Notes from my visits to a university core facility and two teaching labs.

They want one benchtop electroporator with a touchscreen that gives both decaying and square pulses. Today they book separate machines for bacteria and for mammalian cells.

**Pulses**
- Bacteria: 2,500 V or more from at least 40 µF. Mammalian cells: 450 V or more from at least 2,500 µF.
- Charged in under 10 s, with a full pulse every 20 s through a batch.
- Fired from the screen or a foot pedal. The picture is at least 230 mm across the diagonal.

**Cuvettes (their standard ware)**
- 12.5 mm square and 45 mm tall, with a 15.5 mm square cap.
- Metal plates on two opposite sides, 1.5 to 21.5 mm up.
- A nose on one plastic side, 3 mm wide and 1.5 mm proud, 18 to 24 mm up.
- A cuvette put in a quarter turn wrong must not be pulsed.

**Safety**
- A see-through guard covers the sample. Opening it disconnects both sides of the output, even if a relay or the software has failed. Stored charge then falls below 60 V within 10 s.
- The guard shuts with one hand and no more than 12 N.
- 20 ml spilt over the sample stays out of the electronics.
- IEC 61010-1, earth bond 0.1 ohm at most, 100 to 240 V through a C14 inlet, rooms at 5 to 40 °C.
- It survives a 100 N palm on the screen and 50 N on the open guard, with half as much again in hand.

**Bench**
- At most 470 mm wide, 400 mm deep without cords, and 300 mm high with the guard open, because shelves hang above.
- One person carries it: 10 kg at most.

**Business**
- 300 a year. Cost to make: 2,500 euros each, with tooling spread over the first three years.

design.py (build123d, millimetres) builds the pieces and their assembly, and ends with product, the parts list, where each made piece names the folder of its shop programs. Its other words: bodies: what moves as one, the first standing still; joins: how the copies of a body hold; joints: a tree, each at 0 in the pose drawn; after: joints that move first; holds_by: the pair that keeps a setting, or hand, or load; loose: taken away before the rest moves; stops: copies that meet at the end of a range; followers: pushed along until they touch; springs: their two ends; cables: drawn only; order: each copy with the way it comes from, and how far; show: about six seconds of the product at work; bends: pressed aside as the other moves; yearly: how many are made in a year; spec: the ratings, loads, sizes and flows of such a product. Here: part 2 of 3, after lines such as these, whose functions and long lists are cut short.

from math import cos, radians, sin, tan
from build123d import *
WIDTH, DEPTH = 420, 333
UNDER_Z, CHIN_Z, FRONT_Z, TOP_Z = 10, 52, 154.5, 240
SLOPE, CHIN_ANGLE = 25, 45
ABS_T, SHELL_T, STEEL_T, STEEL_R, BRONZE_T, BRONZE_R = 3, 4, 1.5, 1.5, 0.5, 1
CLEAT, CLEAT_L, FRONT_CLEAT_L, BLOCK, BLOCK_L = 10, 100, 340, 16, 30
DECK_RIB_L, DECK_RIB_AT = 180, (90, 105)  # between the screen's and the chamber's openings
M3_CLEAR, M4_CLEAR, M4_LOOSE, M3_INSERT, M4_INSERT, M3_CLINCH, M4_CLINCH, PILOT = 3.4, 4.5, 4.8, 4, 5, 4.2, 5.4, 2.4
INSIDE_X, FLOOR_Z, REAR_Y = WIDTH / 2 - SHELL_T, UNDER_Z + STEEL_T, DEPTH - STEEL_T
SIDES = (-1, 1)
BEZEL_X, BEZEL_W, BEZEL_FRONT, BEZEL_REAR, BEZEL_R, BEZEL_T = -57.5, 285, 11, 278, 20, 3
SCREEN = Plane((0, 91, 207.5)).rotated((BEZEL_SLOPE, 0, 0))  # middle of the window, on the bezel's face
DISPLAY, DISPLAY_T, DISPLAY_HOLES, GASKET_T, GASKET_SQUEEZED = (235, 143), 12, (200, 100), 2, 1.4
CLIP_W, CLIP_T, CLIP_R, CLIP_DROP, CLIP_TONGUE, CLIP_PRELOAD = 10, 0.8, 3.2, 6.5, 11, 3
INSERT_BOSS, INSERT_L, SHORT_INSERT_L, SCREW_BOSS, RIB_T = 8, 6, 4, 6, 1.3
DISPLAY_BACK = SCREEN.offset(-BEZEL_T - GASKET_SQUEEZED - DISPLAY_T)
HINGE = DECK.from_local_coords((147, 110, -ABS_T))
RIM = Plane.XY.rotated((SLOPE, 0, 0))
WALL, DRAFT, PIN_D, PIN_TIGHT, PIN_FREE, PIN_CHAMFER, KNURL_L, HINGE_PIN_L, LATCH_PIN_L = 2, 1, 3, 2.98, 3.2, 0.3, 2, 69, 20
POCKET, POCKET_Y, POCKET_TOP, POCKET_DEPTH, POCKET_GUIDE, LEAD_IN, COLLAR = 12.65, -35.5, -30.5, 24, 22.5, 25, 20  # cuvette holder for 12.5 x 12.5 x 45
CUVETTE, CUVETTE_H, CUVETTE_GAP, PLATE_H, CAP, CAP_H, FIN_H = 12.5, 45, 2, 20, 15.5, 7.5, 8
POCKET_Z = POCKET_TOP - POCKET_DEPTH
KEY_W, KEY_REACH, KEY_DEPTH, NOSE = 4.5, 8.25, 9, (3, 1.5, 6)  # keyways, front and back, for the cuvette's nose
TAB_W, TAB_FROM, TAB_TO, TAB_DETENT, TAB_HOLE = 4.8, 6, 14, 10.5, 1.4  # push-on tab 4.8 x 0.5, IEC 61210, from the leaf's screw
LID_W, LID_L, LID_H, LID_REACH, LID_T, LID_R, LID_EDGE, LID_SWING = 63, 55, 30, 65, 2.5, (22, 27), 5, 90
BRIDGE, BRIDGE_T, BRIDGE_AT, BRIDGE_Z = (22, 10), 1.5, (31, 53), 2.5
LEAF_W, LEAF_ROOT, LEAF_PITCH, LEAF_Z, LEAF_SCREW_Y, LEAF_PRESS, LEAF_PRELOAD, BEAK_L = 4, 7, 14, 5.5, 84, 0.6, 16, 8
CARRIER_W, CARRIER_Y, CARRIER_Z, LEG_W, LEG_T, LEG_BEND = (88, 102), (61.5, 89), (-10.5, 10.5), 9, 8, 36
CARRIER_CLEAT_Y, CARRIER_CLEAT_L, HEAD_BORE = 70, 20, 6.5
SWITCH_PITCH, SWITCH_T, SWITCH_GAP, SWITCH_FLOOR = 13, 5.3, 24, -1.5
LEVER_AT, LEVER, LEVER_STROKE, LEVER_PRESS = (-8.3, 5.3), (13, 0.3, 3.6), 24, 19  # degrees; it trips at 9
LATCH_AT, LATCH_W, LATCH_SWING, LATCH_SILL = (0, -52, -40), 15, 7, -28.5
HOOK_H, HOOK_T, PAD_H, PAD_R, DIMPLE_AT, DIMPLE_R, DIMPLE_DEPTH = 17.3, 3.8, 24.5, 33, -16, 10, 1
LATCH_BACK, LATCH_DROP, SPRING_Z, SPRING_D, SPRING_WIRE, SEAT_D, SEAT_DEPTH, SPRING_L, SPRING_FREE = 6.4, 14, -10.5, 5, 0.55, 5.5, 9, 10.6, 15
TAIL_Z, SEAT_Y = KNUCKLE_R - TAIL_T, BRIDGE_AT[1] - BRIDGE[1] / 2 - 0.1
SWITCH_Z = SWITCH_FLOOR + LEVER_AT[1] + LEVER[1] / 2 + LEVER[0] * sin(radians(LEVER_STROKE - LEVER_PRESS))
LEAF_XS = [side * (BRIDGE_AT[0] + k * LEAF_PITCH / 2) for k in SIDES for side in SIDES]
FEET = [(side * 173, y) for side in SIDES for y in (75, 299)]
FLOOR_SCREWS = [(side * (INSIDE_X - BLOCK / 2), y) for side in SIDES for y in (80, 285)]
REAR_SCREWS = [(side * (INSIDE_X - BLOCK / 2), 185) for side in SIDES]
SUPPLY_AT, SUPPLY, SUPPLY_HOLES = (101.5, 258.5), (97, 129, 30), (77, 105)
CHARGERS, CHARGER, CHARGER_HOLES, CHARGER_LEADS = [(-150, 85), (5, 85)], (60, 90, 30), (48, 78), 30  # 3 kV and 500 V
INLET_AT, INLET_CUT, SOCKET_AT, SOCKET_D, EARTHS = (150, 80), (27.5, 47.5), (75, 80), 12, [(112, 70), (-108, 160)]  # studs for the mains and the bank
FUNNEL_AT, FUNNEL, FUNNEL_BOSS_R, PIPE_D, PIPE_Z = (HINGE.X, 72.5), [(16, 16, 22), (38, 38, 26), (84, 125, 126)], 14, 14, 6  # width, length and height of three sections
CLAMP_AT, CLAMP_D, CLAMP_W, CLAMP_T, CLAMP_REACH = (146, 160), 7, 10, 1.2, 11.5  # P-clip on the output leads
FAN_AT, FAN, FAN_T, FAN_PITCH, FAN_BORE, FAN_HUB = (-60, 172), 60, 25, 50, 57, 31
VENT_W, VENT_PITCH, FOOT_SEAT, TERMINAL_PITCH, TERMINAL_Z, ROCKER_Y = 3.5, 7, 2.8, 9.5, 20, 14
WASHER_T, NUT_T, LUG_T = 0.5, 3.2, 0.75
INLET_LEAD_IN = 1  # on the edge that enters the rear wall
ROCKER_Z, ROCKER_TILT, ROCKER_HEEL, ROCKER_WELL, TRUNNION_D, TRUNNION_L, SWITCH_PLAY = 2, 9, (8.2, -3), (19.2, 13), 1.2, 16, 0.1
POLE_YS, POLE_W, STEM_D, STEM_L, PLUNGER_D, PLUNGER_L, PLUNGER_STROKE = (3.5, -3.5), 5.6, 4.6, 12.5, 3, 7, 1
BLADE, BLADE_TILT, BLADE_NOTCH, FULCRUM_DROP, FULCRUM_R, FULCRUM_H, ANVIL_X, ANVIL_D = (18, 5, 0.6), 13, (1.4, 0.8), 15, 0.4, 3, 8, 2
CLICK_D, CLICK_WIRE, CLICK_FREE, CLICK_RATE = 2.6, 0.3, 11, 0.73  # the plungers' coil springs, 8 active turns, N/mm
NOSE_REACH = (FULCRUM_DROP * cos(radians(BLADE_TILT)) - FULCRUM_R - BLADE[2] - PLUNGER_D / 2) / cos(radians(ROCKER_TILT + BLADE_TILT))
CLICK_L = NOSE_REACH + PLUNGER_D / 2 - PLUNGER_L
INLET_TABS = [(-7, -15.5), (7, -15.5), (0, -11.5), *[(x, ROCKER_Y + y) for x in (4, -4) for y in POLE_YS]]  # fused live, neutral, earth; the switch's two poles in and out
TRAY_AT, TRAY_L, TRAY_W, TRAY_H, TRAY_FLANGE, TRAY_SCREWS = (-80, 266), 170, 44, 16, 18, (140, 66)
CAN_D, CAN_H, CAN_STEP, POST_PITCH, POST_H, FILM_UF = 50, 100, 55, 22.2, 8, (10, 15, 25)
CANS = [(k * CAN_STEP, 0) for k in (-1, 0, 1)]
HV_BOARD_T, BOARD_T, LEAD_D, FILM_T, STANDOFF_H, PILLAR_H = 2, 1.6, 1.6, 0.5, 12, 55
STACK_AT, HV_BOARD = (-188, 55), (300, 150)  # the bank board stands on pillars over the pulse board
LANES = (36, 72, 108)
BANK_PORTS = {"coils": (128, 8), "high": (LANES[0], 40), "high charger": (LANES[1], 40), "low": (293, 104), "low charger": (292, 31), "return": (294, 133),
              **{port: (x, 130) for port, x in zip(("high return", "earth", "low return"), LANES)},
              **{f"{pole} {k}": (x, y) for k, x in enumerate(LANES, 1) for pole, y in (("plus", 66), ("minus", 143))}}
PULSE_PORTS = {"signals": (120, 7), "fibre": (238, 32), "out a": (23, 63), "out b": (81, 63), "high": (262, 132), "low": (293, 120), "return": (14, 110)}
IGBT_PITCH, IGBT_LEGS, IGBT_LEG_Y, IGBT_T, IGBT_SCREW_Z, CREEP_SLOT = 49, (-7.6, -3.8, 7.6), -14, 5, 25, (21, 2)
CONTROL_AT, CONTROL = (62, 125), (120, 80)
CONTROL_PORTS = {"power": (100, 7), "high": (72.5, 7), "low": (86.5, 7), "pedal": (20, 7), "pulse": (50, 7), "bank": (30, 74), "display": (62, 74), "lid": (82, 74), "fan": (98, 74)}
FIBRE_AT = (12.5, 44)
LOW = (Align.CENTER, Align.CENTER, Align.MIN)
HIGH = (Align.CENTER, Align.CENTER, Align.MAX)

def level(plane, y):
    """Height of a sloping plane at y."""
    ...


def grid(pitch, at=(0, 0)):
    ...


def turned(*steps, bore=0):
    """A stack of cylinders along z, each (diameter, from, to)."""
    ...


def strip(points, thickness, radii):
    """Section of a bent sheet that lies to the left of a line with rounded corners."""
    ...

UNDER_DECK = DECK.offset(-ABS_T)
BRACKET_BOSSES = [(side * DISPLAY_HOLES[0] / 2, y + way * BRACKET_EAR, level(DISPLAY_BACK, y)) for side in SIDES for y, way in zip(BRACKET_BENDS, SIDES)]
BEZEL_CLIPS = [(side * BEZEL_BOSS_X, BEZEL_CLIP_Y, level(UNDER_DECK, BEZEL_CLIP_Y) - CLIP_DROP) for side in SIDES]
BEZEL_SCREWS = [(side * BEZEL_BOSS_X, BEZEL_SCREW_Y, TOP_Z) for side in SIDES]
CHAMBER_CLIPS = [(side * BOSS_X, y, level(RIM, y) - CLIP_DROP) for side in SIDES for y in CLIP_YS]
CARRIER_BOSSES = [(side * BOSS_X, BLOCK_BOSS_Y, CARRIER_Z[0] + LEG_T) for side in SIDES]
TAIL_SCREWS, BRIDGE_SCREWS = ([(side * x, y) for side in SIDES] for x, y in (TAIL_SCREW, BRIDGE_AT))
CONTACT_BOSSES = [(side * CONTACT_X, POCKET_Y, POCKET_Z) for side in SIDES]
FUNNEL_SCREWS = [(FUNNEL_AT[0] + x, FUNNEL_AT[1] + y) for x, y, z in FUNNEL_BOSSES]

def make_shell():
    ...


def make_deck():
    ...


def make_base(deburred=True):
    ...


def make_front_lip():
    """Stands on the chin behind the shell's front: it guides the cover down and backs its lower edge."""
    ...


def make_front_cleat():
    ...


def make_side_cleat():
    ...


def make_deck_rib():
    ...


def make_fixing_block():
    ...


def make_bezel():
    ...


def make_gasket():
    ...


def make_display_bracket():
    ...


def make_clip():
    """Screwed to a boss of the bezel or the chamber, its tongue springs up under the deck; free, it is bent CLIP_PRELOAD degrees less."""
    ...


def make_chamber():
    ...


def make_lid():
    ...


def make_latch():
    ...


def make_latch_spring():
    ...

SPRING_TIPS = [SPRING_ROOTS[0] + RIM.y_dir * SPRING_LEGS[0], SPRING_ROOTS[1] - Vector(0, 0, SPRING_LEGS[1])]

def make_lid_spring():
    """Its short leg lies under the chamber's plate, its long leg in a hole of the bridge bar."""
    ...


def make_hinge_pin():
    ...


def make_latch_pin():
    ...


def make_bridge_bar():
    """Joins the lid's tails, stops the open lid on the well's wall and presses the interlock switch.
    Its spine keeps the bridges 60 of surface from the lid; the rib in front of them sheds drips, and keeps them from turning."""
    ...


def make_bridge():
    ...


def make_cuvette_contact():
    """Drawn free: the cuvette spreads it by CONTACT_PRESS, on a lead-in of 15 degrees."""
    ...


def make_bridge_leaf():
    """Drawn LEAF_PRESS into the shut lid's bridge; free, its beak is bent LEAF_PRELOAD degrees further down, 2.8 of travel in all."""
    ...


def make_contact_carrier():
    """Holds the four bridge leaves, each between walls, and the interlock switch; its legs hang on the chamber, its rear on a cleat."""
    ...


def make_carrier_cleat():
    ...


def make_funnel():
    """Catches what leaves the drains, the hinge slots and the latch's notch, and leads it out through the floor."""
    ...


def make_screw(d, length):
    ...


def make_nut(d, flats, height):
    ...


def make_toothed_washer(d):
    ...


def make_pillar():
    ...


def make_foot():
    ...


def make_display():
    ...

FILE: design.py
def make_cuvette():
    with BuildPart() as cuvette:
        Box(CUVETTE, CUVETTE, CUVETTE_H, align=LOW)
        with Locations((0, (CUVETTE + NOSE[1]) / 2, POCKET_DEPTH)):  # its nose
            Box(*NOSE, align=HIGH)
        with Locations((0, 0, PLATE_H + 3)):
            Box(10, 10, CUVETTE_H, align=LOW, mode=Mode.SUBTRACT)
        with Locations((0, 0, 1.5)):
            Box(CUVETTE, 10, PLATE_H, align=LOW, mode=Mode.SUBTRACT)
            Box(CUVETTE_GAP, 10, CUVETTE_H, align=LOW, mode=Mode.SUBTRACT)
    return cuvette.part


def make_electrode():
    with BuildPart() as electrode:
        with Locations((CUVETTE_GAP / 2, 0, 1.5)):
            Box((CUVETTE - CUVETTE_GAP) / 2, 10, PLATE_H, align=(Align.MIN, Align.CENTER, Align.MIN))
    return electrode.part


def make_cuvette_cap():
    with BuildPart() as cap:
        with BuildSketch(Plane.YZ.offset(-0.7)) as fin:
            Trapezoid(CUVETTE + 1, FIN_H + 1.5, 75, align=(Align.CENTER, Align.MIN))
            fillet(fin.vertices().group_by(Axis.Y)[-1], 3)
        extrude(amount=1.4)
        with Locations((0, 0, 1.5)):
            Box(CAP, CAP, CAP_H, align=HIGH)
        Box(CUVETTE, CUVETTE, CAP_H, align=HIGH, mode=Mode.SUBTRACT)
    return cap.part


def make_switch():
    with BuildPart() as switch:
        with Locations((0, 1, 0)):
            Box(18.5, 7.5, SWITCH_T, align=LOW)
        with Locations(*[(side * 2.5, -4.5, SWITCH_T / 2) for side in SIDES]):
            Box(2, 3.5, 0.5)
        with GridLocations(SWITCH_PITCH, 0, 2, 1):
            Hole(3.3 / 2)
    return switch.part


def make_switch_lever():
    with BuildPart() as lever:
        Box(*LEVER, align=(Align.MIN, Align.CENTER, Align.CENTER))
        Cylinder(0.5, LEVER[2])
    return lever.part


def make_capacitor():
    with BuildPart() as can:
        add(turned((8, -10, 0), (CAN_D, 0, CAN_H)))
        with Locations((0, 0, CAN_H)), GridLocations(POST_PITCH, 0, 2, 1):
            add(turned((10, 0, POST_H), bore=5))
    return can.part


def make_igbt():
    with BuildPart() as igbt:
        with Locations((0, -IGBT_T / 2, IGBT_SCREW_Z - 7)):
            Box(20, IGBT_T, 26)
        with Locations(Location((0, 0, IGBT_SCREW_Z), (90, 0, 0))):
            Hole(3.2 / 2)
        for x in IGBT_LEGS:
            with BuildSketch(Plane.YZ.offset(x)):
                add(strip([(-3.5, 6), (-3.5, 2), (IGBT_LEG_Y - 0.3, 2), (IGBT_LEG_Y - 0.3, -3.5)], 0.6, [0.6, 1.2]))
            extrude(amount=0.6, both=True)
    return igbt.part


def make_module(size, holes, terminals):
    """A cased power module: tapped holes below, a row of screw terminals on a step at its rear."""
    with BuildPart() as module:
        Box(*size, align=LOW)
        with Locations((0, size[1] / 2 - 8, TERMINAL_Z - 2.5)):
            Box(size[0], 16, size[2], align=LOW, mode=Mode.SUBTRACT)
            with GridLocations(TERMINAL_PITCH, 0, terminals, 1):
                Cylinder(3.3, 2.5, align=LOW)
        with Locations(*grid(holes)):
            Hole(3 / 2, 6)
    return module.part


def make_charger():
    """Its output leaves the potting by two flying leads, at the end away from the terminals."""
    with BuildPart() as charger:
        add(make_module(CHARGER, CHARGER_HOLES, 6))
        with Locations(*[Location((side * CHARGER_LEADS / 2, -CHARGER[1] / 2, CHARGER[2] / 2), (90, 0, 0)) for side in SIDES]):
            Cylinder(4, 4, align=LOW)
    return charger.part


ROCKER_OFF = Location((0, ROCKER_Y, ROCKER_Z), (0, -ROCKER_TILT, 0))
FULCRUMS = [Pos(0, ROCKER_Y + y, ROCKER_Z - FULCRUM_DROP) for y in POLE_YS]


def pole_room():
    """One pole of the mains switch. Its blade rocks between the ears of the incoming terminal, from a rest at +x to the outgoing terminal's contact at -x."""
    # the terminals are cranked in the floor to their tabs, and drawn as one with the housing
    with BuildPart() as room:
        with Locations((0, 0, -FULCRUM_H)):
            Box(ROCKER_WELL[0], POLE_W, FULCRUM_DROP + FULCRUM_H, align=LOW)
        Box(2 * FULCRUM_R, POLE_W, FULCRUM_H, align=HIGH, mode=Mode.SUBTRACT)
        Cylinder(FULCRUM_R, POLE_W, rotation=(90, 0, 0), mode=Mode.SUBTRACT)
        with GridLocations(0, POLE_W, 1, 2):
            Box(2 * FULCRUM_R, POLE_W - BLADE[1] + 2 * (BLADE_NOTCH[1] - SWITCH_PLAY), FULCRUM_H, mode=Mode.SUBTRACT)
        with Locations(*[Rot(0, side * BLADE_TILT, 0) * Pos(side * ANVIL_X, 0, FULCRUM_R) for side in SIDES]):
            Cylinder(ANVIL_D / 2, FULCRUM_H, align=HIGH, mode=Mode.SUBTRACT)
    return room.part


def make_inlet():
    with BuildPart() as inlet:
        Box(31, 51.5, 3, align=LOW)
        with BuildSketch():
            RectangleRounded(INLET_CUT[0] - 0.4, INLET_CUT[1] - 0.4, 2.3)
        extrude(amount=-24)
        chamfer(inlet.edges().group_by(Axis.Z)[0], INLET_LEAD_IN)
        with BuildSketch(Plane((0, -13.5, 3))):  # IEC 60320 C14
            Polygon((-12.3, -8.3), (12.3, -8.3), (12.3, 3.3), (7.3, 8.3), (-7.3, 8.3), (-12.3, 3.3), align=None)
        extrude(amount=-19, mode=Mode.SUBTRACT)
        for (x, y), length in zip(INLET_TABS, (15, 15, 18)):  # the earth pin makes first
            with Locations((x, y, -16)):
                Box(2, 4, length, align=LOW)
        with Locations(*[(x, y, -24) for x, y in INLET_TABS]):
            Box(0.8, 4.8, 8, align=HIGH)
        with Locations((0, ROCKER_Y, (ROCKER_OFF * Pos(-ROCKER_HEEL[0], 0, ROCKER_HEEL[1])).position.Z)):  # its floor stops the rocker both ways
            Box(*ROCKER_WELL, FULCRUM_DROP, align=LOW, mode=Mode.SUBTRACT)
        with Locations(ROCKER_OFF):
            Cylinder((TRUNNION_D + SWITCH_PLAY) / 2, TRUNNION_L + 2 * SWITCH_PLAY, rotation=(90, 0, 0), mode=Mode.SUBTRACT)
        with Locations(*FULCRUMS):
            add(pole_room(), mode=Mode.SUBTRACT)
        with Locations((0, 0.3, 3)):
            Box(23, 7, 1)  # fuse drawer
        with BuildSketch(Plane.XZ):  # snaps
            Polygon((-14.3, -1.6), (14.3, -1.6), (13.2, -8.5), (-13.2, -8.5), align=None)
        extrude(amount=4, both=True)
    return inlet.part


def make_rocker():
    with BuildPart() as rocker:
        with BuildSketch(Plane.XZ):
            Polygon((-8.8, 3.2), (0, 1.8), (8.8, 3.2), ROCKER_HEEL, (-ROCKER_HEEL[0], ROCKER_HEEL[1]), align=None)
        extrude(amount=6.3, both=True)
        Cylinder(TRUNNION_D / 2, TRUNNION_L, rotation=(90, 0, 0))
        with Locations(*[(0, y) for y in POLE_YS]):
            Cylinder(STEM_D / 2, STEM_L, align=HIGH)
            Cylinder((PLUNGER_D + SWITCH_PLAY) / 2, STEM_L, align=HIGH, mode=Mode.SUBTRACT)
    return rocker.part


def make_rocker_spring():
    return turned((CLICK_D, 0, CLICK_L), bore=CLICK_D - 2 * CLICK_WIRE)


def make_rocker_plunger():
    with BuildPart() as plunger:
        Cylinder(PLUNGER_D / 2, PLUNGER_L - PLUNGER_D / 2, align=LOW)
        Sphere(PLUNGER_D / 2)
    return plunger.part


def make_contact_blade():
    with BuildPart() as blade:
        with BuildSketch(Plane.XY.offset(FULCRUM_R)):
            Rectangle(*BLADE[:2])
            with GridLocations(0, BLADE[1] - BLADE_NOTCH[1], 1, 2):
                Rectangle(*BLADE_NOTCH, mode=Mode.SUBTRACT)
        extrude(amount=BLADE[2])
    return blade.part


def make_socket():
    with BuildPart() as socket:
        add(turned((SOCKET_D, -6.5, 9.5), (15, -2, 0)))
        with Locations((0, 0, 9.5)):
            Hole(9.6 / 2, 8.5)
        with GridLocations(5.4, 0, 2, 1):
            add(turned((1, -10, 7.5)))
    return socket.part


def make_fan():
    with BuildPart() as frame:
        with BuildSketch(Plane.XY, Plane.XY.offset(FAN_T - 4)):
            RectangleRounded(FAN, FAN, 4)
            with Locations(*grid((FAN_PITCH, FAN_PITCH))):
                Circle(4.3 / 2, mode=Mode.SUBTRACT)
        extrude(amount=4)
        Cylinder(FAN / 2 - 0.2, FAN_T, align=LOW)
        Hole(FAN_BORE / 2)
        add(turned((FAN_HUB, 0, 3), (3, 3, 12)))
        Box(FAN - 1, 4, 3, align=LOW)
    return frame.part


def make_fan_rotor():
    with BuildPart() as rotor:
        add(turned((FAN_HUB, 3.4, FAN_T - 0.5), bore=3.06))
        with PolarLocations(21, 7), Locations((0, 0, 14)):
            Box(12, 1, 21, rotation=(35, 0, 0))
    return rotor.part


def make_ring_terminal(d):
    with BuildPart() as terminal:
        add(turned((2 * d, 0, LUG_T)))
        Box(2 * d, 2.8, LUG_T, align=(Align.MIN, Align.CENTER, Align.MIN))
        with Locations(Location((2 * d - 1, 0, 2.15), (0, 90, 0))):
            Cylinder(4.3 / 2, 10, align=LOW)
        Hole((d + 0.3) / 2)
    return terminal.part


# ---- Places

FLIP = Rot(180, 0, 0)
AT_HINGE = Pos(HINGE)
AT_TAIL = AT_HINGE * Rot(-LID_SWING, 0, 0)
AT_LATCH = AT_HINGE * Pos(LATCH_AT)
AT_CUVETTE = AT_HINGE * Pos(0, POCKET_Y, POCKET_Z)
AT_SWITCH = AT_HINGE * Location((0, CARRIER_Y[0], SWITCH_Z), (90, 0, 180))
AT_BEZEL = Pos(BEZEL_X, 0, 0)
AT_DISPLAY = AT_BEZEL * DISPLAY_BACK.location
AT_TRAY = Pos(*TRAY_AT, FLOOR_Z)
AT_POSTS = [AT_TRAY * Location((x + side * POST_PITCH / 2, y, TRAY_H + CAN_H + POST_H), (0, 0, -90)) for x, y in CANS for side in SIDES]
AT_PULSE = Pos(*STACK_AT, UNDER_Z + STANDOFF_H) * Location((*HV_BOARD, 0), (0, 0, 180))
AT_BANK = Pos(*STACK_AT, UNDER_Z + STANDOFF_H + HV_BOARD_T + PILLAR_H)
AT_SUPPLY, AT_CLAMP = Location((*SUPPLY_AT, FLOOR_Z), (0, 0, -90)), Pos(*CLAMP_AT, FLOOR_Z)
inward = lambda x, z, y=REAR_Y: Location((x, y, z), (90, 0, 0))  # on the rear wall, z toward the front
outward = lambda x, z, y=DEPTH: Location((x, y, z), (90, 180, 0))
below = lambda x, y, z=UNDER_Z: Pos(x, y, z) * FLIP
AT_CONTROL, AT_INLET, AT_SOCKET, AT_FAN = inward(*CONTROL_AT, DEPTH - STANDOFF_H), outward(*INLET_AT), outward(*SOCKET_AT, REAR_Y), inward(*FAN_AT)
AT_ROCKER = AT_INLET * ROCKER_OFF
AT_STEMS, AT_BLADES = [AT_ROCKER * Pos(0, y) for y in POLE_YS], [AT_INLET * place * Rot(0, BLADE_TILT, 0) for place in FULCRUMS]
AT_CHARGERS = [inward(*at) * Rot(0, 0, 180) for at in CHARGERS]
AT_LUGS = [inward(*EARTHS[stud], REAR_Y - WASHER_T - k * (LUG_T + NUT_T)) * Rot(0, 0, turn) for stud, k, turn in ((0, 0, 90), (0, 1, 180), (1, 0, 180))]  # the inlet's earth lies alone under the first nut
AT_WASHERS = [inward(*EARTHS[0]), AT_LUGS[1] * Pos(0, 0, LUG_T), inward(*EARTHS[1])] + [below(x, y) for x, y in grid(TRAY_SCREWS, TRAY_AT)]
AT_CONTACTS = [AT_HINGE * Location(place, (0, 0, turn)) for place, turn in zip(CONTACT_BOSSES, (180, 0))]
AT_LEAVES = [AT_HINGE * Pos(x, LEAF_SCREW_Y, LEAF_Z) for x in LEAF_XS]
AT_BRIDGES, AT_TAILS = [AT_TAIL * Pos(x, y, BRIDGE_Z) for x, y in BRIDGE_SCREWS], [AT_TAIL * Pos(x, y, TAIL_Z) for x, y in TAIL_SCREWS]
AT_CARRIER_CLEAT = AT_HINGE * Pos(0, CARRIER_CLEAT_Y, CARRIER_Z[1])
AT_BLOCKS = [below(x, y, FLOOR_Z) for x, y in FLOOR_SCREWS] + [outward(x, z, REAR_Y) for x, z in REAR_SCREWS]
AT_CLEATS = [place * Pos(side * (INSIDE_X - CLEAT / 2), y, -CLEAT / 2) for side in SIDES for place, y in ((UNDER_DECK.location, 120), (Pos(0, 0, TOP_Z - ABS_T), 250))]
AT_CLIPS = [AT_BEZEL * Pos(place) for place in BEZEL_CLIPS] + [AT_HINGE * Pos(place) for place in CHAMBER_CLIPS]
AT_INSERTS = [AT_BEZEL * below(*place) for place in BEZEL_SCREWS + BEZEL_CLIPS + BRACKET_BOSSES] + [AT_HINGE * below(*place) for place in CONTACT_BOSSES]


def spot(place, x=0, y=0, z=0):
    """A point of a placed piece, in the product."""
    return [round(v, 2) for v in (place * Pos(x, y, z)).position]


# ---- Wiring

def wire(finish, d, *points):
    return {"d": d, "finish": f"{finish} rubber", "through": [["case", list(p)] for p in points]}


def rising(finish, d, start, end, z):
    """A wire that leaves both its terminals upward and runs at height z."""
    return wire(finish, d, start, (*start[:2], z), (*end[:2], z), end)


def from_control(port, finish, d, *points, pin=0):
    x, y = CONTROL_PORTS[port]
    return wire(finish, d, spot(AT_CONTROL, x + pin, y, BOARD_T), spot(AT_CONTROL, x + pin, y, 25), *points)


tab = lambda k, out=0: spot(AT_INLET, *INLET_TABS[k], -31 - out)
supply = lambda k, up=0: spot(AT_SUPPLY, (k - 3) * TERMINAL_PITCH, SUPPLY[1] / 2 - 8, TERMINAL_Z + up)
charger = lambda n, k, up=0: spot(AT_CHARGERS[n], (k - 2.5) * TERMINAL_PITCH, CHARGER[1] / 2 - 8, TERMINAL_Z + up)
lead = lambda n, side, out=0: spot(AT_CHARGERS[n], side * CHARGER_LEADS / 2, -CHARGER[1] / 2 - 4 - out, CHARGER[2] / 2)
pulse = lambda port, up=0: spot(AT_PULSE, *PULSE_PORTS[port], HV_BOARD_T + up)
bank = lambda port, up=0: spot(AT_BANK, *BANK_PORTS[port], HV_BOARD_T + up)
post = lambda k, out=0: spot(AT_POSTS[k], 19 + out, 0, 2.15)
leaf = lambda k, out=0: spot(AT_LEAVES[k], 0, TAB_TO + out, BRONZE_T / 2)
contact = lambda k, out=0: spot(AT_CONTACTS[k], TAB_TO + out, 0, -BRONZE_T / 2)
earth = lambda k, out=0: spot(AT_LUGS[k], 17 + out, 0, 2.15)
clamp = lambda side, y: spot(AT_CLAMP, side * 1.7 - CLAMP_REACH, y, CLAMP_D / 2 + CLAMP_T)
hinge = lambda x, y, z: spot(AT_HINGE, x, y, z)
CABLES = [
    *[wire(colour, 2.4, tab(k), tab(k, 8), tab(k + 3, 8), tab(k + 3)) for k, colour in enumerate(("brown", "blue"))],  # inlet and fuse to the switch
    *[wire(colour, 2.4, tab(k + 5), tab(k + 5, 12), supply(k, 45), supply(k)) for k, colour in enumerate(("brown", "blue"))],  # switch to the supply
    wire("green", 2.4, tab(2), tab(2, 14), earth(0, 20), earth(0)),
    wire("green", 2.4, earth(1), earth(1, 8), (92, 300, 58), supply(2, 25), supply(2)),
    rising("green", 2.4, supply(2), supply(3), 42),  # earths the 0 V
    wire("green", 3.5, earth(2), earth(2, 12), (-120, 290, 172), bank("earth", 80), bank("earth")),  # earths the high voltage's return
    *[wire(colour, 2.4, supply(k + 2 * up), supply(k + 2 * up, 20 + 5 * up), (50, 285, 52 + 5 * up), charger(1, 1 - up, 18), charger(1, 1 - up)) for colour, k, up in (("black", 4, 0), ("red", 4, 1))],  # 24 V to the chargers
    *[wire(colour, 2.4, charger(1, k), charger(1, k, 13 + 3 * k), charger(0, k, 13 + 3 * k), charger(0, k)) for k, colour in enumerate(("red", "black"))],
    from_control("power", "red", 2, supply(5, 35), supply(5), pin=-2), from_control("power", "black", 2, supply(3, 35), supply(3), pin=2),
    # each grey cable is a whole loom, drawn to one point; a charger's has command, 0 V and both ends of the enable
    *[from_control(port, "grey", 3, (50, 296, 75 + 6 * n), charger(n, 3, 16), charger(n, 3)) for n, port in enumerate(("high", "low"))],
    from_control("pulse", "grey", 5, (60, 240, 75), (0, 218, 55), pulse("signals", 25), pulse("signals")),
    from_control("bank", "grey", 5, (60, 200, 185), (-20, 140, 175), (-55, 120, 140), bank("coils", 30), bank("coils")),
    wire("black", 2.2, spot(AT_CONTROL, 1, FIBRE_AT[1], 5), spot(AT_CONTROL, -35, FIBRE_AT[1], 15), (22, 250, 110), (-20, 228, 45), (-105, 228, 30),
         *[spot(AT_PULSE, PULSE_PORTS["fibre"][0], y, 5) for y in (-5, 21)]),  # optical fibre to the floating gate driver
    # the leads to the cover hang in loops; with it lifted, all four are unplugged by hand
    from_control("display", "grey", 4, (95, 260, 120), (80, 215, 190), spot(AT_DISPLAY, 0, 70, -20), spot(AT_DISPLAY, 0, 40, -4)),
    *[from_control("lid", "orange", 1.5, (HINGE.X + 2 * side, 270, 110), *[hinge(13 * side, y, 20) for y in (110, 60)], *[spot(AT_SWITCH, -2.5 * side, y, SWITCH_T / 2) for y in (-12, -6)], pin=1.25 * side) for side in SIDES],
    *[from_control("pedal", "yellow", 1.5, spot(AT_SOCKET, side * 2.7, 0, -25), spot(AT_SOCKET, side * 2.7, 0, -10), pin=side) for side in SIDES],
    *[from_control("fan", colour, 1.2, spot(AT_FAN, FAN, side, 25), spot(AT_FAN, FAN / 2, side, 2), pin=side * 1.25) for side, colour in zip(SIDES, ("red", "black"))],
    # silicone wire for 10 kV; every tab takes a locking push-on receptacle in a sleeve, which is drawn as the wire's end
    *[wire(colour, 3.5, lead(n, side), lead(n, side, 35), *over, bank(port, 25), bank(port)) for n, side, colour, port, over in (
        (0, -1, "red", "high charger", [(-130, 150, 160)]), (0, 1, "black", "high return", [bank("high return", 85)]),
        (1, -1, "red", "low charger", [(40, 160, 172), (85, 100, 125)]), (1, 1, "black", "low return", [bank("low return", 85)]))],
    *[wire(colour, 3.5, post(2 * k + n), post(2 * k + n, 15), spot(AT_BANK, x, HV_BOARD[1], 60 - 5 * n), bank(f"{pole} {k + 1}", 45), bank(f"{pole} {k + 1}"))
      for k, x in enumerate(LANES) for n, (pole, colour) in enumerate((("plus", "red"), ("minus", "black")))],
    wire("red", 3.5, bank("high"), bank("high", 32), (-196, 95, 100), (-196, 80, 55), pulse("high", 28), pulse("high")),
    wire("red", 3.5, bank("low"), bank("low", 20), (122, 160, 85), (100, 120, 66), (90, 48, 62), (-168, 48, 55), (-172, 72, 55), pulse("low", 22), pulse("low")),
    wire("black", 3.5, bank("return"), bank("return", 20), (124, 185, 85), (104, 120, 56), pulse("return", 22), pulse("return")),
    *[wire("white", 3.5, pulse(port), pulse(port, 30 + 5 * k), (120, 138, 50), clamp(side, -12), clamp(side, 12), (150 + 10 * side, 200, 60), (150 + 30 * side, 250, 140), leaf(k + 2, 25), leaf(k + 2))
      for k, (port, side) in enumerate(zip(("out a", "out b"), SIDES))],
    # the cuvette's two leads are tied along the carrier's legs, clear of the bridge bar
    *[wire("white", 3.5, leaf(k), leaf(k, 15), *[hinge(side * x, y, z) for x, y, z in ((54, 105, -8), (54, 36, -8), (52, -20, -45))], contact(k, 14), contact(k)) for k, side in enumerate(SIDES)],
]


# ---- Product

def copies(name, first, last=None):
    return [f"{name}-{k}" for k in range(first, (last or first) + 1)]


def put(what, way, travel=30):
    return {"put": [what] if isinstance(what, str) else what, "from": list(way), "travel": travel}


def made(folder, material, finish, **more):
    return {"folder": folder, "material": material, "finish": finish, **more}


def unit(name, material, finish, grams, **more):
    return {"bought": name, "material": material, "finish": finish, "grams": grams, **more}


def tapped(d, pitch, places, z0, z1, male=False):
    return [{"male": male, "d": d, "pitch": pitch, "from": [x, y, z0], "to": [x, y, z1]} for x, y in places]


UP, DOWN, FRONT, BACK, LEFT, RIGHT = (0, 0, 1), (0, 0, -1), (0, -1, 0), (0, 1, 0), (-1, 0, 0), (1, 0, 0)
UNDER_SCREEN = tuple(-SCREEN.z_dir)
CUVETTE_WARE, INLET, SOCKET, AXIAL_FAN, SWITCH = ("electroporation cuvette 12.5 x 12.5 x 45, 2 mm gap, with cap",
                                                  f"IEC appliance inlet with switch and fuse, C14, 10 A, fuse T2.5 A, snap-in, 1.5 mm; plunger springs free length {CLICK_FREE}, {CLICK_RATE} N/mm",
                                                  "round 12 mm panel socket with nut, 2 pins, 5 A", "axial fan 60 x 60 x 25, 24 V, 38 m3/h",
                                                  "sealed hinge-lever microswitch 18.5 x 7.5 x 5.3, M3 holes, 24 V 1 A, 0.4 N, lever 13, solder tags")
CAN_THREADS = tapped(8, 1.25, [(0, 0)], 0, -10, True) + tapped(5, 0.8, [(side * POST_PITCH / 2, 0) for side in SIDES], CAN_H + POST_H, CAN_H)
FILM_CANS = {f"Film capacitor {uf} uF": f"pulse film capacitor {uf} uF 3300 V, can 50 x 100, M8 stud, M5 terminals" for uf in FILM_UF}
CHARGER_RANGES = {"Charger": "3 kV", "Low-range charger": "500 V"}
LID_FRONT = spot(AT_HINGE * Rot(SLOPE - LID_SWING, 0, 0), 0, LID_EDGE - LID_REACH, LID_H - 11.5)
PAD = spot(AT_LATCH * RIM.location, 0, DIMPLE_AT, PAD_H - DIMPLE_DEPTH)
CUVETTE_GRIP = spot(AT_CUVETTE, 0, 0, POCKET_DEPTH + 8)
CONTACTS = [[name, plate] for name, plate in zip(copies("Cuvette contact", 1, 2), copies("Cuvette electrode", 1, 2))]
BRIDGES = [[f"Bridge leaf-{k + 1}", f"Bridge-{k % 2 + 1}"] for k in range(4)]
POLES = (1, 2)
PLUNGERS = [[f"Rocker plunger-{k}", f"Contact blade-{k}"] for k in POLES]

product = {
    "name": "Dual-wave electroporator with touchscreen",
    "yearly": 300,
    "pieces": {
        "Base": made("base", "steel DC01", "#8a8078 paint"),
        "Front lip": made("front_lip", "steel DC01", "#8a8078 paint"),
        "Shell": made("shell", "ABS V0", "#c4c5ca paint"),
        "Deck": made("deck", "ABS V0", "#eceef4 paint"),
        "Front cleat": made("front_cleat", "ABS V0", "white plastic"),
        "Side cleat": made("side_cleat", "ABS V0", "white plastic"),
        "Deck rib": made("deck_rib", "ABS V0", "white plastic"),
        "Fixing block": made("fixing_block", "ABS V0", "white plastic"),
        "Bezel": made("bezel", "ABS V0", "#c0202a plastic"),
        "Gasket": made("gasket", "foam", "black rubber"),
        "Display bracket": made("display_bracket", "steel DC01", "zinc steel"),
        "Clip": made("clip", "stainless spring steel 301", "stainless steel"),
        "Chamber": made("chamber", "PC V0", "#eceef4 plastic"),
        "Lid": made("lid", "PC", "clear"),
        "Latch": made("latch", "acetal (POM)", "#f2f2f6 plastic"),
        "Latch spring": made("latch_spring", "stainless steel 304", "stainless steel"),
        "Lid spring": made("lid_spring", "stainless spring steel 301", "stainless steel"),
        "Hinge pin": made("hinge_pin", "stainless steel 420", "stainless steel"),
        "Latch pin": made("latch_pin", "stainless steel 303", "stainless steel"),

        "Bridge bar": made("bridge_bar", "PC V0", "white plastic"),
        "Bridge": made("bridge", "phosphor bronze", "silver"),
        "Bridge leaf": made("bridge_leaf", "phosphor bronze", "silver", flexible=True),
        "Cuvette contact": made("cuvette_contact", "phosphor bronze", "nickel", flexible=True),
        "Contact carrier": made("contact_carrier", "PC V0", "white plastic"),
        "Carrier cleat": made("carrier_cleat", "ABS V0", "white plastic"),
        "Funnel": made("funnel", "PP V0", "white plastic"),
        "Capacitor tray": made("tray", "steel DC01", "zinc steel"),
        "Heat sink": made("heat_sink", "aluminium 6063-T6", "black anodised aluminium"),
        "Sink pad": made("sink_pad", "silicone", "grey rubber"),
        "Insulator": made("insulator", "PC V0", "black plastic"),
        "Bank board": made("bank_board", "FR4", "green"),
        "Pulse board": made("pulse_board", "FR4", "green"),
        "Control board": made("control_board", "FR4", "green"),
        "Display": unit("10.1-inch touchscreen module 1024 x 600, serial, 24 V 5 W", "glass", "#8fa8d6 plastic", 480, threads=tapped(3, 0.5, grid(DISPLAY_HOLES), 0, 6)),
        "Power supply": unit("cased mains power supply, 100 to 240 V in, 24 V 108 W out", "aluminium", "aluminium", 340, threads=tapped(3, 0.5, grid(SUPPLY_HOLES), 0, 6)),
        **{name: unit(f"potted capacitor charger module, 24 V in, 0 to {volts} out on flying leads, 60 W constant power, isolated 0 to 5 V command and 24 V enable", "aluminium", "aluminium", 300,
                      threads=tapped(3, 0.5, grid(CHARGER_HOLES), 0, 6)) for name, volts in CHARGER_RANGES.items()},
        **{name: unit(rating, "aluminium", "aluminium", 250, threads=CAN_THREADS) for name, rating in FILM_CANS.items()},
        "IGBT": unit("IGBT 4000 V, 400 A peak, insulated back, wide collector lead", "epoxy", "black plastic", 8),
        "Mains inlet": unit(INLET, "pa6", "black plastic", 27),
        "Mains rocker": unit(INLET, "pc", "red plastic", 1.5),
        "Rocker plunger": unit(INLET, "pbt", "white plastic", 0.06),
        "Rocker spring": unit(INLET, "stainless steel", "stainless steel", 0.04),
        "Contact blade": unit(INLET, "brass", "silver", 0.45),
        "Pedal socket": unit(SOCKET, "zinc alloy", "nickel", 6, threads=tapped(SOCKET_D, 1, [(0, 0)], 0, 9.5, True)),
        "Socket nut": unit(SOCKET, "brass", "nickel", 1, threads=tapped(SOCKET_D, 1, [(0, 0)], 0, 2)),
        "Fan": unit(AXIAL_FAN, "pbt", "black plastic", 38),
        "Fan rotor": unit(AXIAL_FAN, "pbt", "dark grey plastic", 26),
        "Interlock switch": unit(SWITCH, "pbt", "black plastic", 1.6),
        "Switch lever": unit(SWITCH, "stainless steel", "stainless steel", 0.1),
        "Earth terminal": unit("crimped M4 ring lug for 1.5 mm2", "copper, tinned", "tin", 0.6),
        "Toothed washer": unit("toothed lock washer DIN 6798 A, M4", "spring steel", "zinc steel", 0.1),
        "Charger washer": unit("toothed lock washer DIN 6798 A, M3", "spring steel", "zinc steel", 0.05),
        "Can lug": unit("crimped M5 ring lug for 1.5 mm2", "copper, tinned", "tin", 0.8),
        "Pillar": unit("hexagon standoff M3 x 55, male and female", "brass", "nickel", 11, threads=tapped(3, 0.5, [(0, 0)], 0, -6, True) + tapped(3, 0.5, [(0, 0)], PILLAR_H, PILLAR_H - 6)),
        "Cable clamp": unit("nylon P-clip 7, M4 hole", "pa6", "white plastic", 0.7),
        "Foot": unit("rubber foot 20 x 10, screw hole M4, 9 kg", "rubber", "black rubber", 3.4),
        "Cuvette": unit(CUVETTE_WARE, "PC", "clear", 2.8, prop=True),
        "Cuvette electrode": unit(CUVETTE_WARE, "aluminium", "aluminium", 2, prop=True),
        "Cuvette cap": unit(CUVETTE_WARE, "LDPE", "#4fd8dc plastic", 0.9, prop=True),
        **{name: {"bought": size} for name, size in {
            "Clinch nut": "CLINCH M4", "Standoff": "STANDOFF M3x12", "Earth stud": "STUD M4x12", "Earth nut": "ISO4032 M4", "Can nut": "ISO4032 M8",
            "Case insert": "INSERT M4x8", "Insert": "INSERT M3x6", "Short insert": "INSERT M3x4", "Tail washer": "DIN137 M3", "Terminal washer": "DIN137 M5",
            "Case screw": "ISO7045 M4x8", "Terminal screw": "ISO7045 M5x8", "Short screw": "ISO7045 M3x6", "Screw": "ISO7045 M3x8",
            "Long screw": "ISO7045 M3x12", "Switch screw": "ISO7045 M3x12", "Leaf screw": "ISO7045 M3x8", "Fan screw": "TAPPING 4.8x9.5", "Clip screw": "TAPPING 2.9x9.5",
            "Funnel screw": "TAPPING 2.9x9.5", "Carrier screw": "TAPPING 2.9x16"}.items()},
    },
    "bodies": {
        "case": ["Base-1"],
        "lid": ["Lid-1", "Bridge bar-1", *copies("Bridge", 1, 2), *copies("Short insert", 1, 4), *copies("Tail washer", 1, 2), *copies("Screw", 11, 12), *copies("Short screw", 29, 30)],
        "latch": ["Latch-1"],
        "lever": ["Switch lever-1"],
        "cuvette": ["Cuvette-1", "Cuvette cap-1", *copies("Cuvette electrode", 1, 2)],
        "rocker": ["Mains rocker-1", *copies("Rocker spring", *POLES)],
        **{f"plunger {k}": [f"Rocker plunger-{k}"] for k in POLES},
        **{f"blade {k}": [f"Contact blade-{k}"] for k in POLES},
        "rotor": ["Fan rotor-1"],
    },
    "joins": [
        ["Front lip-1", "Base-1", "weld"],  # eight spot welds, before the powder coat
        *[[name, "Base-1", "press"] for name in [*copies("Clinch nut", 1, 5), *copies("Standoff", 1, 10), *copies("Earth stud", 1, 2)]],  # clinched: the sheet flows into a groove under each head
        *[[name, "Capacitor tray-1", "press"] for name in copies("Clinch nut", 6, 9)],
        # solvent cement; a jig that has the base's holes places the shell and the blocks while it sets
        *[[name, "Shell-1", "glue"] for name in ["Deck-1", "Front cleat-1", *copies("Side cleat", 1, 4), *copies("Fixing block", 1, 6)]],
        *[[name, "Deck-1", "glue"] for name in ["Front cleat-1", "Deck rib-1", "Carrier cleat-1", *copies("Side cleat", 1, 4)]],
        ["Bezel-1", "Deck-1", "glue"],  # its rim is bedded all round on silicone sealant, against spills
        # the knurled inserts are melted in, not pressed cold
        *[[f"Case insert-{k}", f"Fixing block-{k}", "press"] for k in range(1, 7)],
        *[[f"Insert-{k}", "Bezel-1" if k < 9 else "Chamber-1", "press"] for k in range(1, 11)],
        *[[name, "Bridge bar-1", "press"] for name in copies("Short insert", 1, 4)],
        *[[name, "Pulse board-1", "solder"] for name in copies("IGBT", 1, 2)],
        ["Hinge pin-1", "Chamber-1", "press"], ["Latch pin-1", "Chamber-1", "press"],  # knurled
        ["Mains inlet-1", "Base-1", "snap"],
        ["Insulator-1", "Base-1", "glue"], ["Gasket-1", "Display-1", "glue"],  # both are backed with acrylic adhesive
    ],
    "joints": [
        {"name": "latch", "type": "hinge", "on": "case", "moves": "latch", "at": spot(AT_LATCH), "axis": RIGHT, "range": [0, LATCH_SWING]},
        # only opening needs the latch pressed first: in shutting, the lid's rim cams it aside
        {"name": "lid", "type": "hinge", "on": "case", "moves": "lid", "at": spot(AT_HINGE), "axis": RIGHT, "range": [0, LID_SWING], "after": {"latch": LATCH_SWING}, "holds_by": ["Latch-1", "Lid-1"]},
        {"name": "lever", "type": "hinge", "on": "case", "moves": "lever", "at": spot(AT_SWITCH, *LEVER_AT, SWITCH_T / 2), "axis": BACK, "range": [0, LEVER_STROKE]},
        {"name": "cuvette", "type": "slide", "on": "case", "moves": "cuvette", "at": spot(AT_CUVETTE), "axis": UP, "range": [0, 120], "loose": True},
        {"name": "mains", "type": "hinge", "on": "case", "moves": "rocker", "at": spot(AT_ROCKER), "axis": UP, "range": [0, 2 * ROCKER_TILT]},
        *[{"name": f"plunger {k}", "type": "slide", "on": "rocker", "moves": f"plunger {k}", "at": spot(stem, z=-CLICK_L), "axis": tuple(Plane(stem).z_dir), "range": [0, PLUNGER_STROKE]}
          for k, stem in zip(POLES, AT_STEMS)],
        *[{"name": f"blade {k}", "type": "hinge", "on": "case", "moves": f"blade {k}", "at": spot(blade), "axis": DOWN, "range": [0, 2 * BLADE_TILT]} for k, blade in zip(POLES, AT_BLADES)],
        {"name": "fan", "type": "hinge", "on": "case", "moves": "rotor", "at": spot(AT_FAN), "axis": BACK},
    ],
    "stops": [
        {"joint": "lid", "at": 0, "between": ["Bridge bar-1", "Chamber-1"]}, {"joint": "lid", "at": LID_SWING, "between": ["Lid-1", "Chamber-1"]},
        {"joint": "latch", "at": 0, "between": ["Latch-1", "Chamber-1"]}, {"joint": "latch", "at": LATCH_SWING, "between": ["Latch-1", "Chamber-1"]},
        {"joint": "cuvette", "at": 0, "between": ["Cuvette-1", "Chamber-1"]},
        *[{"joint": "mains", "at": end, "between": ["Mains rocker-1", "Mains inlet-1"]} for end in (0, 2 * ROCKER_TILT)],
        *[{"joint": f"blade {k}", "at": end, "between": [f"Contact blade-{k}", "Mains inlet-1"]} for k in POLES for end in (0, 2 * BLADE_TILT)],
    ],
    "followers": [
        {"joint": "lever", "between": ["Switch lever-1", "Bridge bar-1"], "toward": -1},
        *[{"joint": f"plunger {k}", "between": pair, "toward": -1} for k, pair in zip(POLES, PLUNGERS)],
        # a plunger holds its blade open until it passes the fulcrum, then throws it onto the contact
        *[{"joint": f"blade {k}", "between": pair[::-1], "toward": 1} for k, pair in zip(POLES, PLUNGERS)],
    ],
    "bends": CONTACTS + BRIDGES,
    "springs": [
        {"copy": "Lid spring-1", "from": ["case", spot(AT_HINGE, *SPRING_TIPS[0])], "to": ["lid", spot(AT_HINGE, *SPRING_TIPS[1])]},
        {"copy": "Latch spring-1", "from": ["latch", spot(AT_LATCH, 0, LATCH_BACK - SEAT_DEPTH, SPRING_Z)], "to": ["case", spot(AT_LATCH, 0, LATCH_BACK - SEAT_DEPTH + SPRING_L, SPRING_Z)]},
        *[{"copy": f"Rocker spring-{k}", "from": ["rocker", spot(stem)], "to": [f"plunger {k}", spot(stem, z=-CLICK_L)]} for k, stem in zip(POLES, AT_STEMS)],
    ],
    "cables": CABLES,
    "order": [
        {"put": ["Base-1"]}, put("Front lip-1", UP),
        put(copies("Clinch nut", 1, 4), UP), put([*copies("Standoff", 1, 6), "Clinch nut-5"], DOWN), put([*copies("Standoff", 7, 10), *copies("Earth stud", 1, 2)], BACK),
        put(copies("Foot", 1, 4), DOWN), put(copies("Case screw", 1, 4), DOWN),
        put(["Mains inlet-1", "Mains rocker-1", *[f"{name}-{k}" for name in ("Rocker spring", "Rocker plunger", "Contact blade") for k in POLES]], BACK, 50),
        put("Pedal socket-1", FRONT), put("Socket nut-1", BACK),
        *[put([f"{name}-{k}" for k in (first, 3)], FRONT) for name, first in (("Toothed washer", 1), ("Earth terminal", 1), ("Earth nut", 1))],
        *[put(f"{name}-2", FRONT) for name in ("Earth terminal", "Toothed washer", "Earth nut")],
        put([f"{name}-1" for name in CHARGER_RANGES], FRONT), put(copies("Charger washer", 1, 8), BACK), put(copies("Short screw", 5, 12), BACK),
        put("Power supply-1", UP, 10), put(copies("Short screw", 1, 4), DOWN),
        put("Insulator-1", UP),
        {"group": "pulse", "steps": [
            {"put": ["Pulse board-1"]}, put("Heat sink-1", UP), put(copies("Screw", 1, 2), DOWN), put("Sink pad-1", UP, 50), put(copies("IGBT", 1, 2), UP, 50), put(copies("Long screw", 1, 2), BACK)]},
        put("@pulse", UP), put(copies("Pillar", 1, 6), UP), put("Cable clamp-1", UP), put("Case screw-15", UP), put("Bank board-1", UP), put(copies("Short screw", 13, 18), UP),
        put("Funnel-1", UP), put(copies("Funnel screw", 1, 3), DOWN),
        put("Control board-1", FRONT), put(copies("Short screw", 19, 22), FRONT),
        {"group": "bank", "steps": [
            {"put": ["Capacitor tray-1"]}, put(copies("Clinch nut", 6, 9), UP), put([f"{name}-1" for name in FILM_CANS], UP), put(copies("Can nut", 1, 3), DOWN),
            put(copies("Can lug", 1, 6), UP), put(copies("Terminal washer", 1, 6), UP), put(copies("Terminal screw", 1, 6), UP)]},
        {"put": ["@bank"], "path": [[0, 0, 5], [0, -6, 0], [0, 0, 210]]}, put(copies("Toothed washer", 4, 7), DOWN), put(copies("Case screw", 5, 8), DOWN),
        put(["Fan-1", "Fan rotor-1"], UP, 70), put(copies("Fan screw", 1, 4), BACK),
        {"group": "latch", "steps": [{"put": ["Latch-1"]}, put("Latch spring-1", BACK)]},
        {"group": "chamber", "steps": [
            {"put": ["Chamber-1"]}, put(copies("Insert", 9, 10), DOWN),
            *[{"put": [f"Cuvette contact-{k}"], "path": [[1.2 * side, 0, 0], [0, 0, -30]]} for k, side in enumerate(SIDES, 1)], put(copies("Short screw", 23, 24), DOWN),
            put("@latch", FRONT, 50), put("Latch pin-1", LEFT), put("Lid-1", UP, 60), put("Lid spring-1", DOWN, 60), put("Hinge pin-1", RIGHT, 80)]},
        {"group": "carrier", "steps": [
            {"put": ["Contact carrier-1"]}, put(copies("Bridge leaf", 1, 4), UP), put(copies("Leaf screw", 1, 4), UP),
            put(["Interlock switch-1", "Switch lever-1"], FRONT), put(copies("Switch screw", 1, 2), FRONT), put("Carrier cleat-1", UP), put("Carrier screw-3", DOWN)]},
        {"group": "screen", "steps": [{"put": ["Display-1"]}, put("Gasket-1", SCREEN.z_dir), put(copies("Display bracket", 1, 2), UNDER_SCREEN), put(copies("Short screw", 25, 28), UNDER_SCREEN)]},
        {"group": "bar", "steps": [{"put": ["Bridge bar-1"]}, put(copies("Short insert", 1, 4), BACK), put(copies("Bridge", 1, 2), BACK), put(copies("Short screw", 29, 30), BACK)]},
        {"group": "bezel", "steps": [{"put": ["Bezel-1"]}, put(copies("Insert", 1, 8), DOWN)]},
        {"group": "cover", "steps": [
            {"put": ["Shell-1"]}, put("Front cleat-1", BACK), put(copies("Side cleat", 1, 4) + copies("Fixing block", 1, 6), UP), put("Deck-1", UP), put("Deck rib-1", DOWN),
            put(copies("Case insert", 1, 4), DOWN), put(copies("Case insert", 5, 6), BACK),
            put("@bezel", UP), put("@screen", UNDER_SCREEN), put("@chamber", UP, 80), put(copies("Clip", 1, 6), DOWN), put(copies("Screw", 3, 10), DOWN), put(copies("Clip screw", 1, 4), DOWN),
            put("@bar", DOWN), put(copies("Tail washer", 1, 2), BACK), put(copies("Screw", 11, 12), BACK),
            {"put": ["@carrier"], "path": [[0, 0, -5], [0, 20, 0], [0, 0, -80]]}, put(copies("Carrier screw", 1, 2), DOWN)]},
        # its four leads are plugged on before the cover comes down
        put("@cover", UP, 230), put(copies("Case screw", 9, 12), DOWN), put(copies("Case screw", 13, 14), BACK),
        put(["Cuvette-1", *copies("Cuvette electrode", 1, 2), "Cuvette cap-1"], UP),
    ],
    "show": [
        {"move": {"mains": 2 * ROCKER_TILT}, "seconds": 0.3}, {"move": {"cuvette": POCKET_DEPTH + 2}, "seconds": 0.7}, {"move": {"cuvette": 0}, "seconds": 0.8},
        {"move": {"latch": LATCH_SWING}, "seconds": 0.2}, {"move": {"lid": LID_SWING}, "seconds": 1.2}, {"move": {"latch": 0}, "seconds": 0.2},
        {"move": {"fan": 1440}, "light": True, "seconds": 1.4, "steady": True},
        {"move": {"latch": LATCH_SWING}, "seconds": 0.3}, {"move": {"lid": 0}, "seconds": 0.8}, {"move": {"latch": 0}, "seconds": 0.2},
    ],
    "spec": {
        "size": [WIDTH, None, None], "volts": 230, "watts": 100,
        "mates": [["Chamber-1", "cuvette holder"]], "wetted": ["Cuvette-1", *copies("Cuvette electrode", 1, 2)], "meets": ["water"], "range_c": [5, 40],
        "loads": [{"joint": "lid", "newtons": 50}, {"joint": "latch", "newtons": 100}, {"on": "Display-1", "newtons": 100, "way": UNDER_SCREEN}],
        "acts": [
            {"act": "key press", "joint": "mains", "from": 0, "to": 2 * ROCKER_TILT, "grip": "Mains rocker-1", "at": spot(AT_INLET, 7, ROCKER_Y, 6), "hold": "Base-1",
             "by": [*copies("Rocker spring", *POLES), *PLUNGERS], "curve": [[0, 5], [6.5, 4.1], [ROCKER_TILT, 1.5], [11.5, -0.9], [2 * ROCKER_TILT, -1.8]], "source": "worked"},
            {"act": "cuvette in", "joint": "cuvette", "from": POCKET_DEPTH + 2, "to": 0, "grip": "Cuvette-1", "at": CUVETTE_GRIP, "hold": "Base-1",
             "by": CONTACTS, "curve": [[POCKET_DEPTH + 2, 0], [18, 0], [16, 3.4], [15.5, 1.8], [0, 1.8]], "source": "worked"},
            {"act": "lid latch", "joint": "lid", "from": 0, "to": LID_SWING, "grip": "Lid-1", "at": LID_FRONT, "hold": "Base-1",
             "by": ["Lid spring-1", *BRIDGES, ["Latch-1", "Lid-1"]], "curve": [[0, 0.3], [84.5, 1.6], [87, 5.5], [87.3, 3.3], [LID_SWING, 9]], "source": "worked"},
            {"act": "press the latch", "joint": "latch", "from": 0, "to": LATCH_SWING, "grip": "Latch-1", "at": PAD, "hold": "Base-1",
             "by": ["Latch spring-1"], "curve": [[0, 3.2], [4, 3.6], [4.5, 2.5], [LATCH_SWING, 2.7]], "source": "worked"},
            {"act": "cuvette out", "joint": "cuvette", "from": 0, "to": POCKET_DEPTH + 2, "grip": "Cuvette-1", "at": CUVETTE_GRIP, "hold": "Base-1",
             "by": CONTACTS, "curve": [[0, 1.8], [15.5, 1.6], [17, 0.1], [POCKET_DEPTH + 2, 0.1]], "source": "worked"},
        ],
    },
}

if __name__ == "__main__":
    block, cleat, clip, bracket, tray_can, igbt, foot = make_fixing_block(), make_side_cleat(), make_clip(), make_display_bracket(), make_capacitor(), make_igbt(), make_foot()
    bridge, bridge_leaf, cuvette_contact, electrode = make_bridge(), make_bridge_leaf(), make_cuvette_contact(), make_electrode()
    m3x6, m3x8, m3x12, m4x8, m5x8 = (make_screw(*size) for size in ((3, 6), (3, 8), (3, 12), (4, 8), (5, 8)))
    clip_screw, carrier_screw, fan_screw = make_screw(2.9, 9.5), make_screw(2.9, 16), make_screw(4.8, 9.5)
    m4_nut, m8_nut, clinch_nut = make_nut(4, 7, NUT_T), make_nut(8, 13, 6.8), turned((M4_CLINCH, -0.9, 0), (7.9, 0, 2), bore=4)
    standoff, m3_insert, m4_insert = turned((M3_CLINCH, 0, STANDOFF_H), bore=3), turned((M3_INSERT, -INSERT_L, 0), bore=3), turned((M4_INSERT, -8, 0), bore=4)
    short_insert, charger_case, pillar = turned((M3_INSERT, -SHORT_INSERT_L, 0), bore=3), make_charger(), make_pillar()
    assembly = Compound(children=[
        Location() * make_base(),  # Base-1
        Location() * make_front_lip(),  # Front lip-1
        Location() * make_shell(),  # Shell-1
        Location() * make_deck(),  # Deck-1
        Pos(0, SHELL_T, level(UNDER_DECK, SHELL_T)) * make_front_cleat(),  # Front cleat-1
        *[place * cleat for place in AT_CLEATS],  # Side cleat
        UNDER_DECK.location * Pos(*DECK_RIB_AT, -CLEAT / 2) * make_deck_rib(),  # Deck rib-1
        *[place * block for place in AT_BLOCKS],  # Fixing block
        *[place * m4_insert for place in AT_BLOCKS],  # Case insert
        *[Pos(x, y, UNDER_Z) * foot for x, y in FEET],  # Foot
        *[Pos(x, y, FLOOR_Z) * clinch_nut for x, y in FEET],  # Clinch nut
        below(*CLAMP_AT) * clinch_nut,  # Clinch nut-5
        *[below(x, y, UNDER_Z - FOOT_SEAT) * m4x8 for x, y in FEET],  # Case screw
        AT_BEZEL * make_bezel(),  # Bezel-1
        *[place * m3_insert for place in AT_INSERTS],  # Insert
        AT_DISPLAY * make_display(),  # Display-1
        AT_DISPLAY * Pos(0, 0, DISPLAY_T + GASKET_T) * make_gasket(),  # Gasket-1
        *[AT_BEZEL * Pos(side * DISPLAY_HOLES[0] / 2, 0, 0) * bracket for side in SIDES],  # Display bracket
        *[place * clip for place in AT_CLIPS],  # Clip
        AT_HINGE * make_chamber(),  # Chamber-1
        *[place * below(0, 0, -CLIP_T) * clip_screw for place in AT_CLIPS[2:]],  # Clip screw
        AT_TAIL * Rot(SLOPE, 0, 0) * make_lid(),  # Lid-1
        AT_HINGE * Location((-HINGE_PIN_L / 2, 0, 0), (0, 90, 0)) * make_hinge_pin(),  # Hinge pin-1
        AT_HINGE * make_lid_spring(),  # Lid spring-1
        AT_TAIL * make_bridge_bar(),  # Bridge bar-1
        *[place * bridge for place in AT_BRIDGES],  # Bridge
        AT_LATCH * make_latch(),  # Latch-1
        AT_LATCH * Location((LATCH_PIN_L / 2, 0, 0), (0, -90, 0)) * make_latch_pin(),  # Latch pin-1
        AT_LATCH * Location((0, LATCH_BACK - SEAT_DEPTH, SPRING_Z), (-90, 0, 0)) * make_latch_spring(),  # Latch spring-1
        *[place * cuvette_contact for place in AT_CONTACTS],  # Cuvette contact
        AT_HINGE * make_contact_carrier(),  # Contact carrier-1
        *[AT_HINGE * below(x, y, CARRIER_Z[0]) * carrier_screw for x, y, z in CARRIER_BOSSES],  # Carrier screw
        AT_CARRIER_CLEAT * make_carrier_cleat(),  # Carrier cleat-1
        AT_CARRIER_CLEAT * below(0, 0, -LEG_T) * carrier_screw,  # Carrier screw-3
        Pos(FUNNEL_AT) * make_funnel(),  # Funnel-1
        *[below(x, y) * clip_screw for x, y in FUNNEL_SCREWS],  # Funnel screw
        *[place * bridge_leaf for place in AT_LEAVES],  # Bridge leaf

        AT_SWITCH * make_switch(),  # Interlock switch-1
        AT_SWITCH * Location((*LEVER_AT, SWITCH_T / 2), (0, 0, LEVER_STROKE)) * make_switch_lever(),  # Switch lever-1
        *[AT_SWITCH * Pos(side * SWITCH_PITCH / 2, 0, SWITCH_T) * m3x12 for side in SIDES],  # Switch screw
        AT_CUVETTE * make_cuvette(),  # Cuvette-1
        *[AT_CUVETTE * Rot(0, 0, turn) * electrode for turn in (180, 0)],  # Cuvette electrode
        AT_CUVETTE * Pos(0, 0, CUVETTE_H) * make_cuvette_cap(),  # Cuvette cap-1
        AT_INLET * make_inlet(),  # Mains inlet-1
        AT_ROCKER * make_rocker(),  # Mains rocker-1
        *[stem * Pos(0, 0, -CLICK_L) * make_rocker_spring() for stem in AT_STEMS],  # Rocker spring
        *[stem * Pos(0, 0, -NOSE_REACH) * make_rocker_plunger() for stem in AT_STEMS],  # Rocker plunger
        *[place * make_contact_blade() for place in AT_BLADES],  # Contact blade
        AT_SOCKET * make_socket(),  # Pedal socket-1
        outward(*SOCKET_AT) * make_nut(SOCKET_D, 14, 2),  # Socket nut-1
        *[inward(x, z, DEPTH) * turned((4, 0, 12)) for x, z in EARTHS],  # Earth stud
        *[place * make_ring_terminal(4) for place in AT_LUGS],  # Earth terminal
        *[place * make_toothed_washer(4) for place in AT_WASHERS],  # Toothed washer
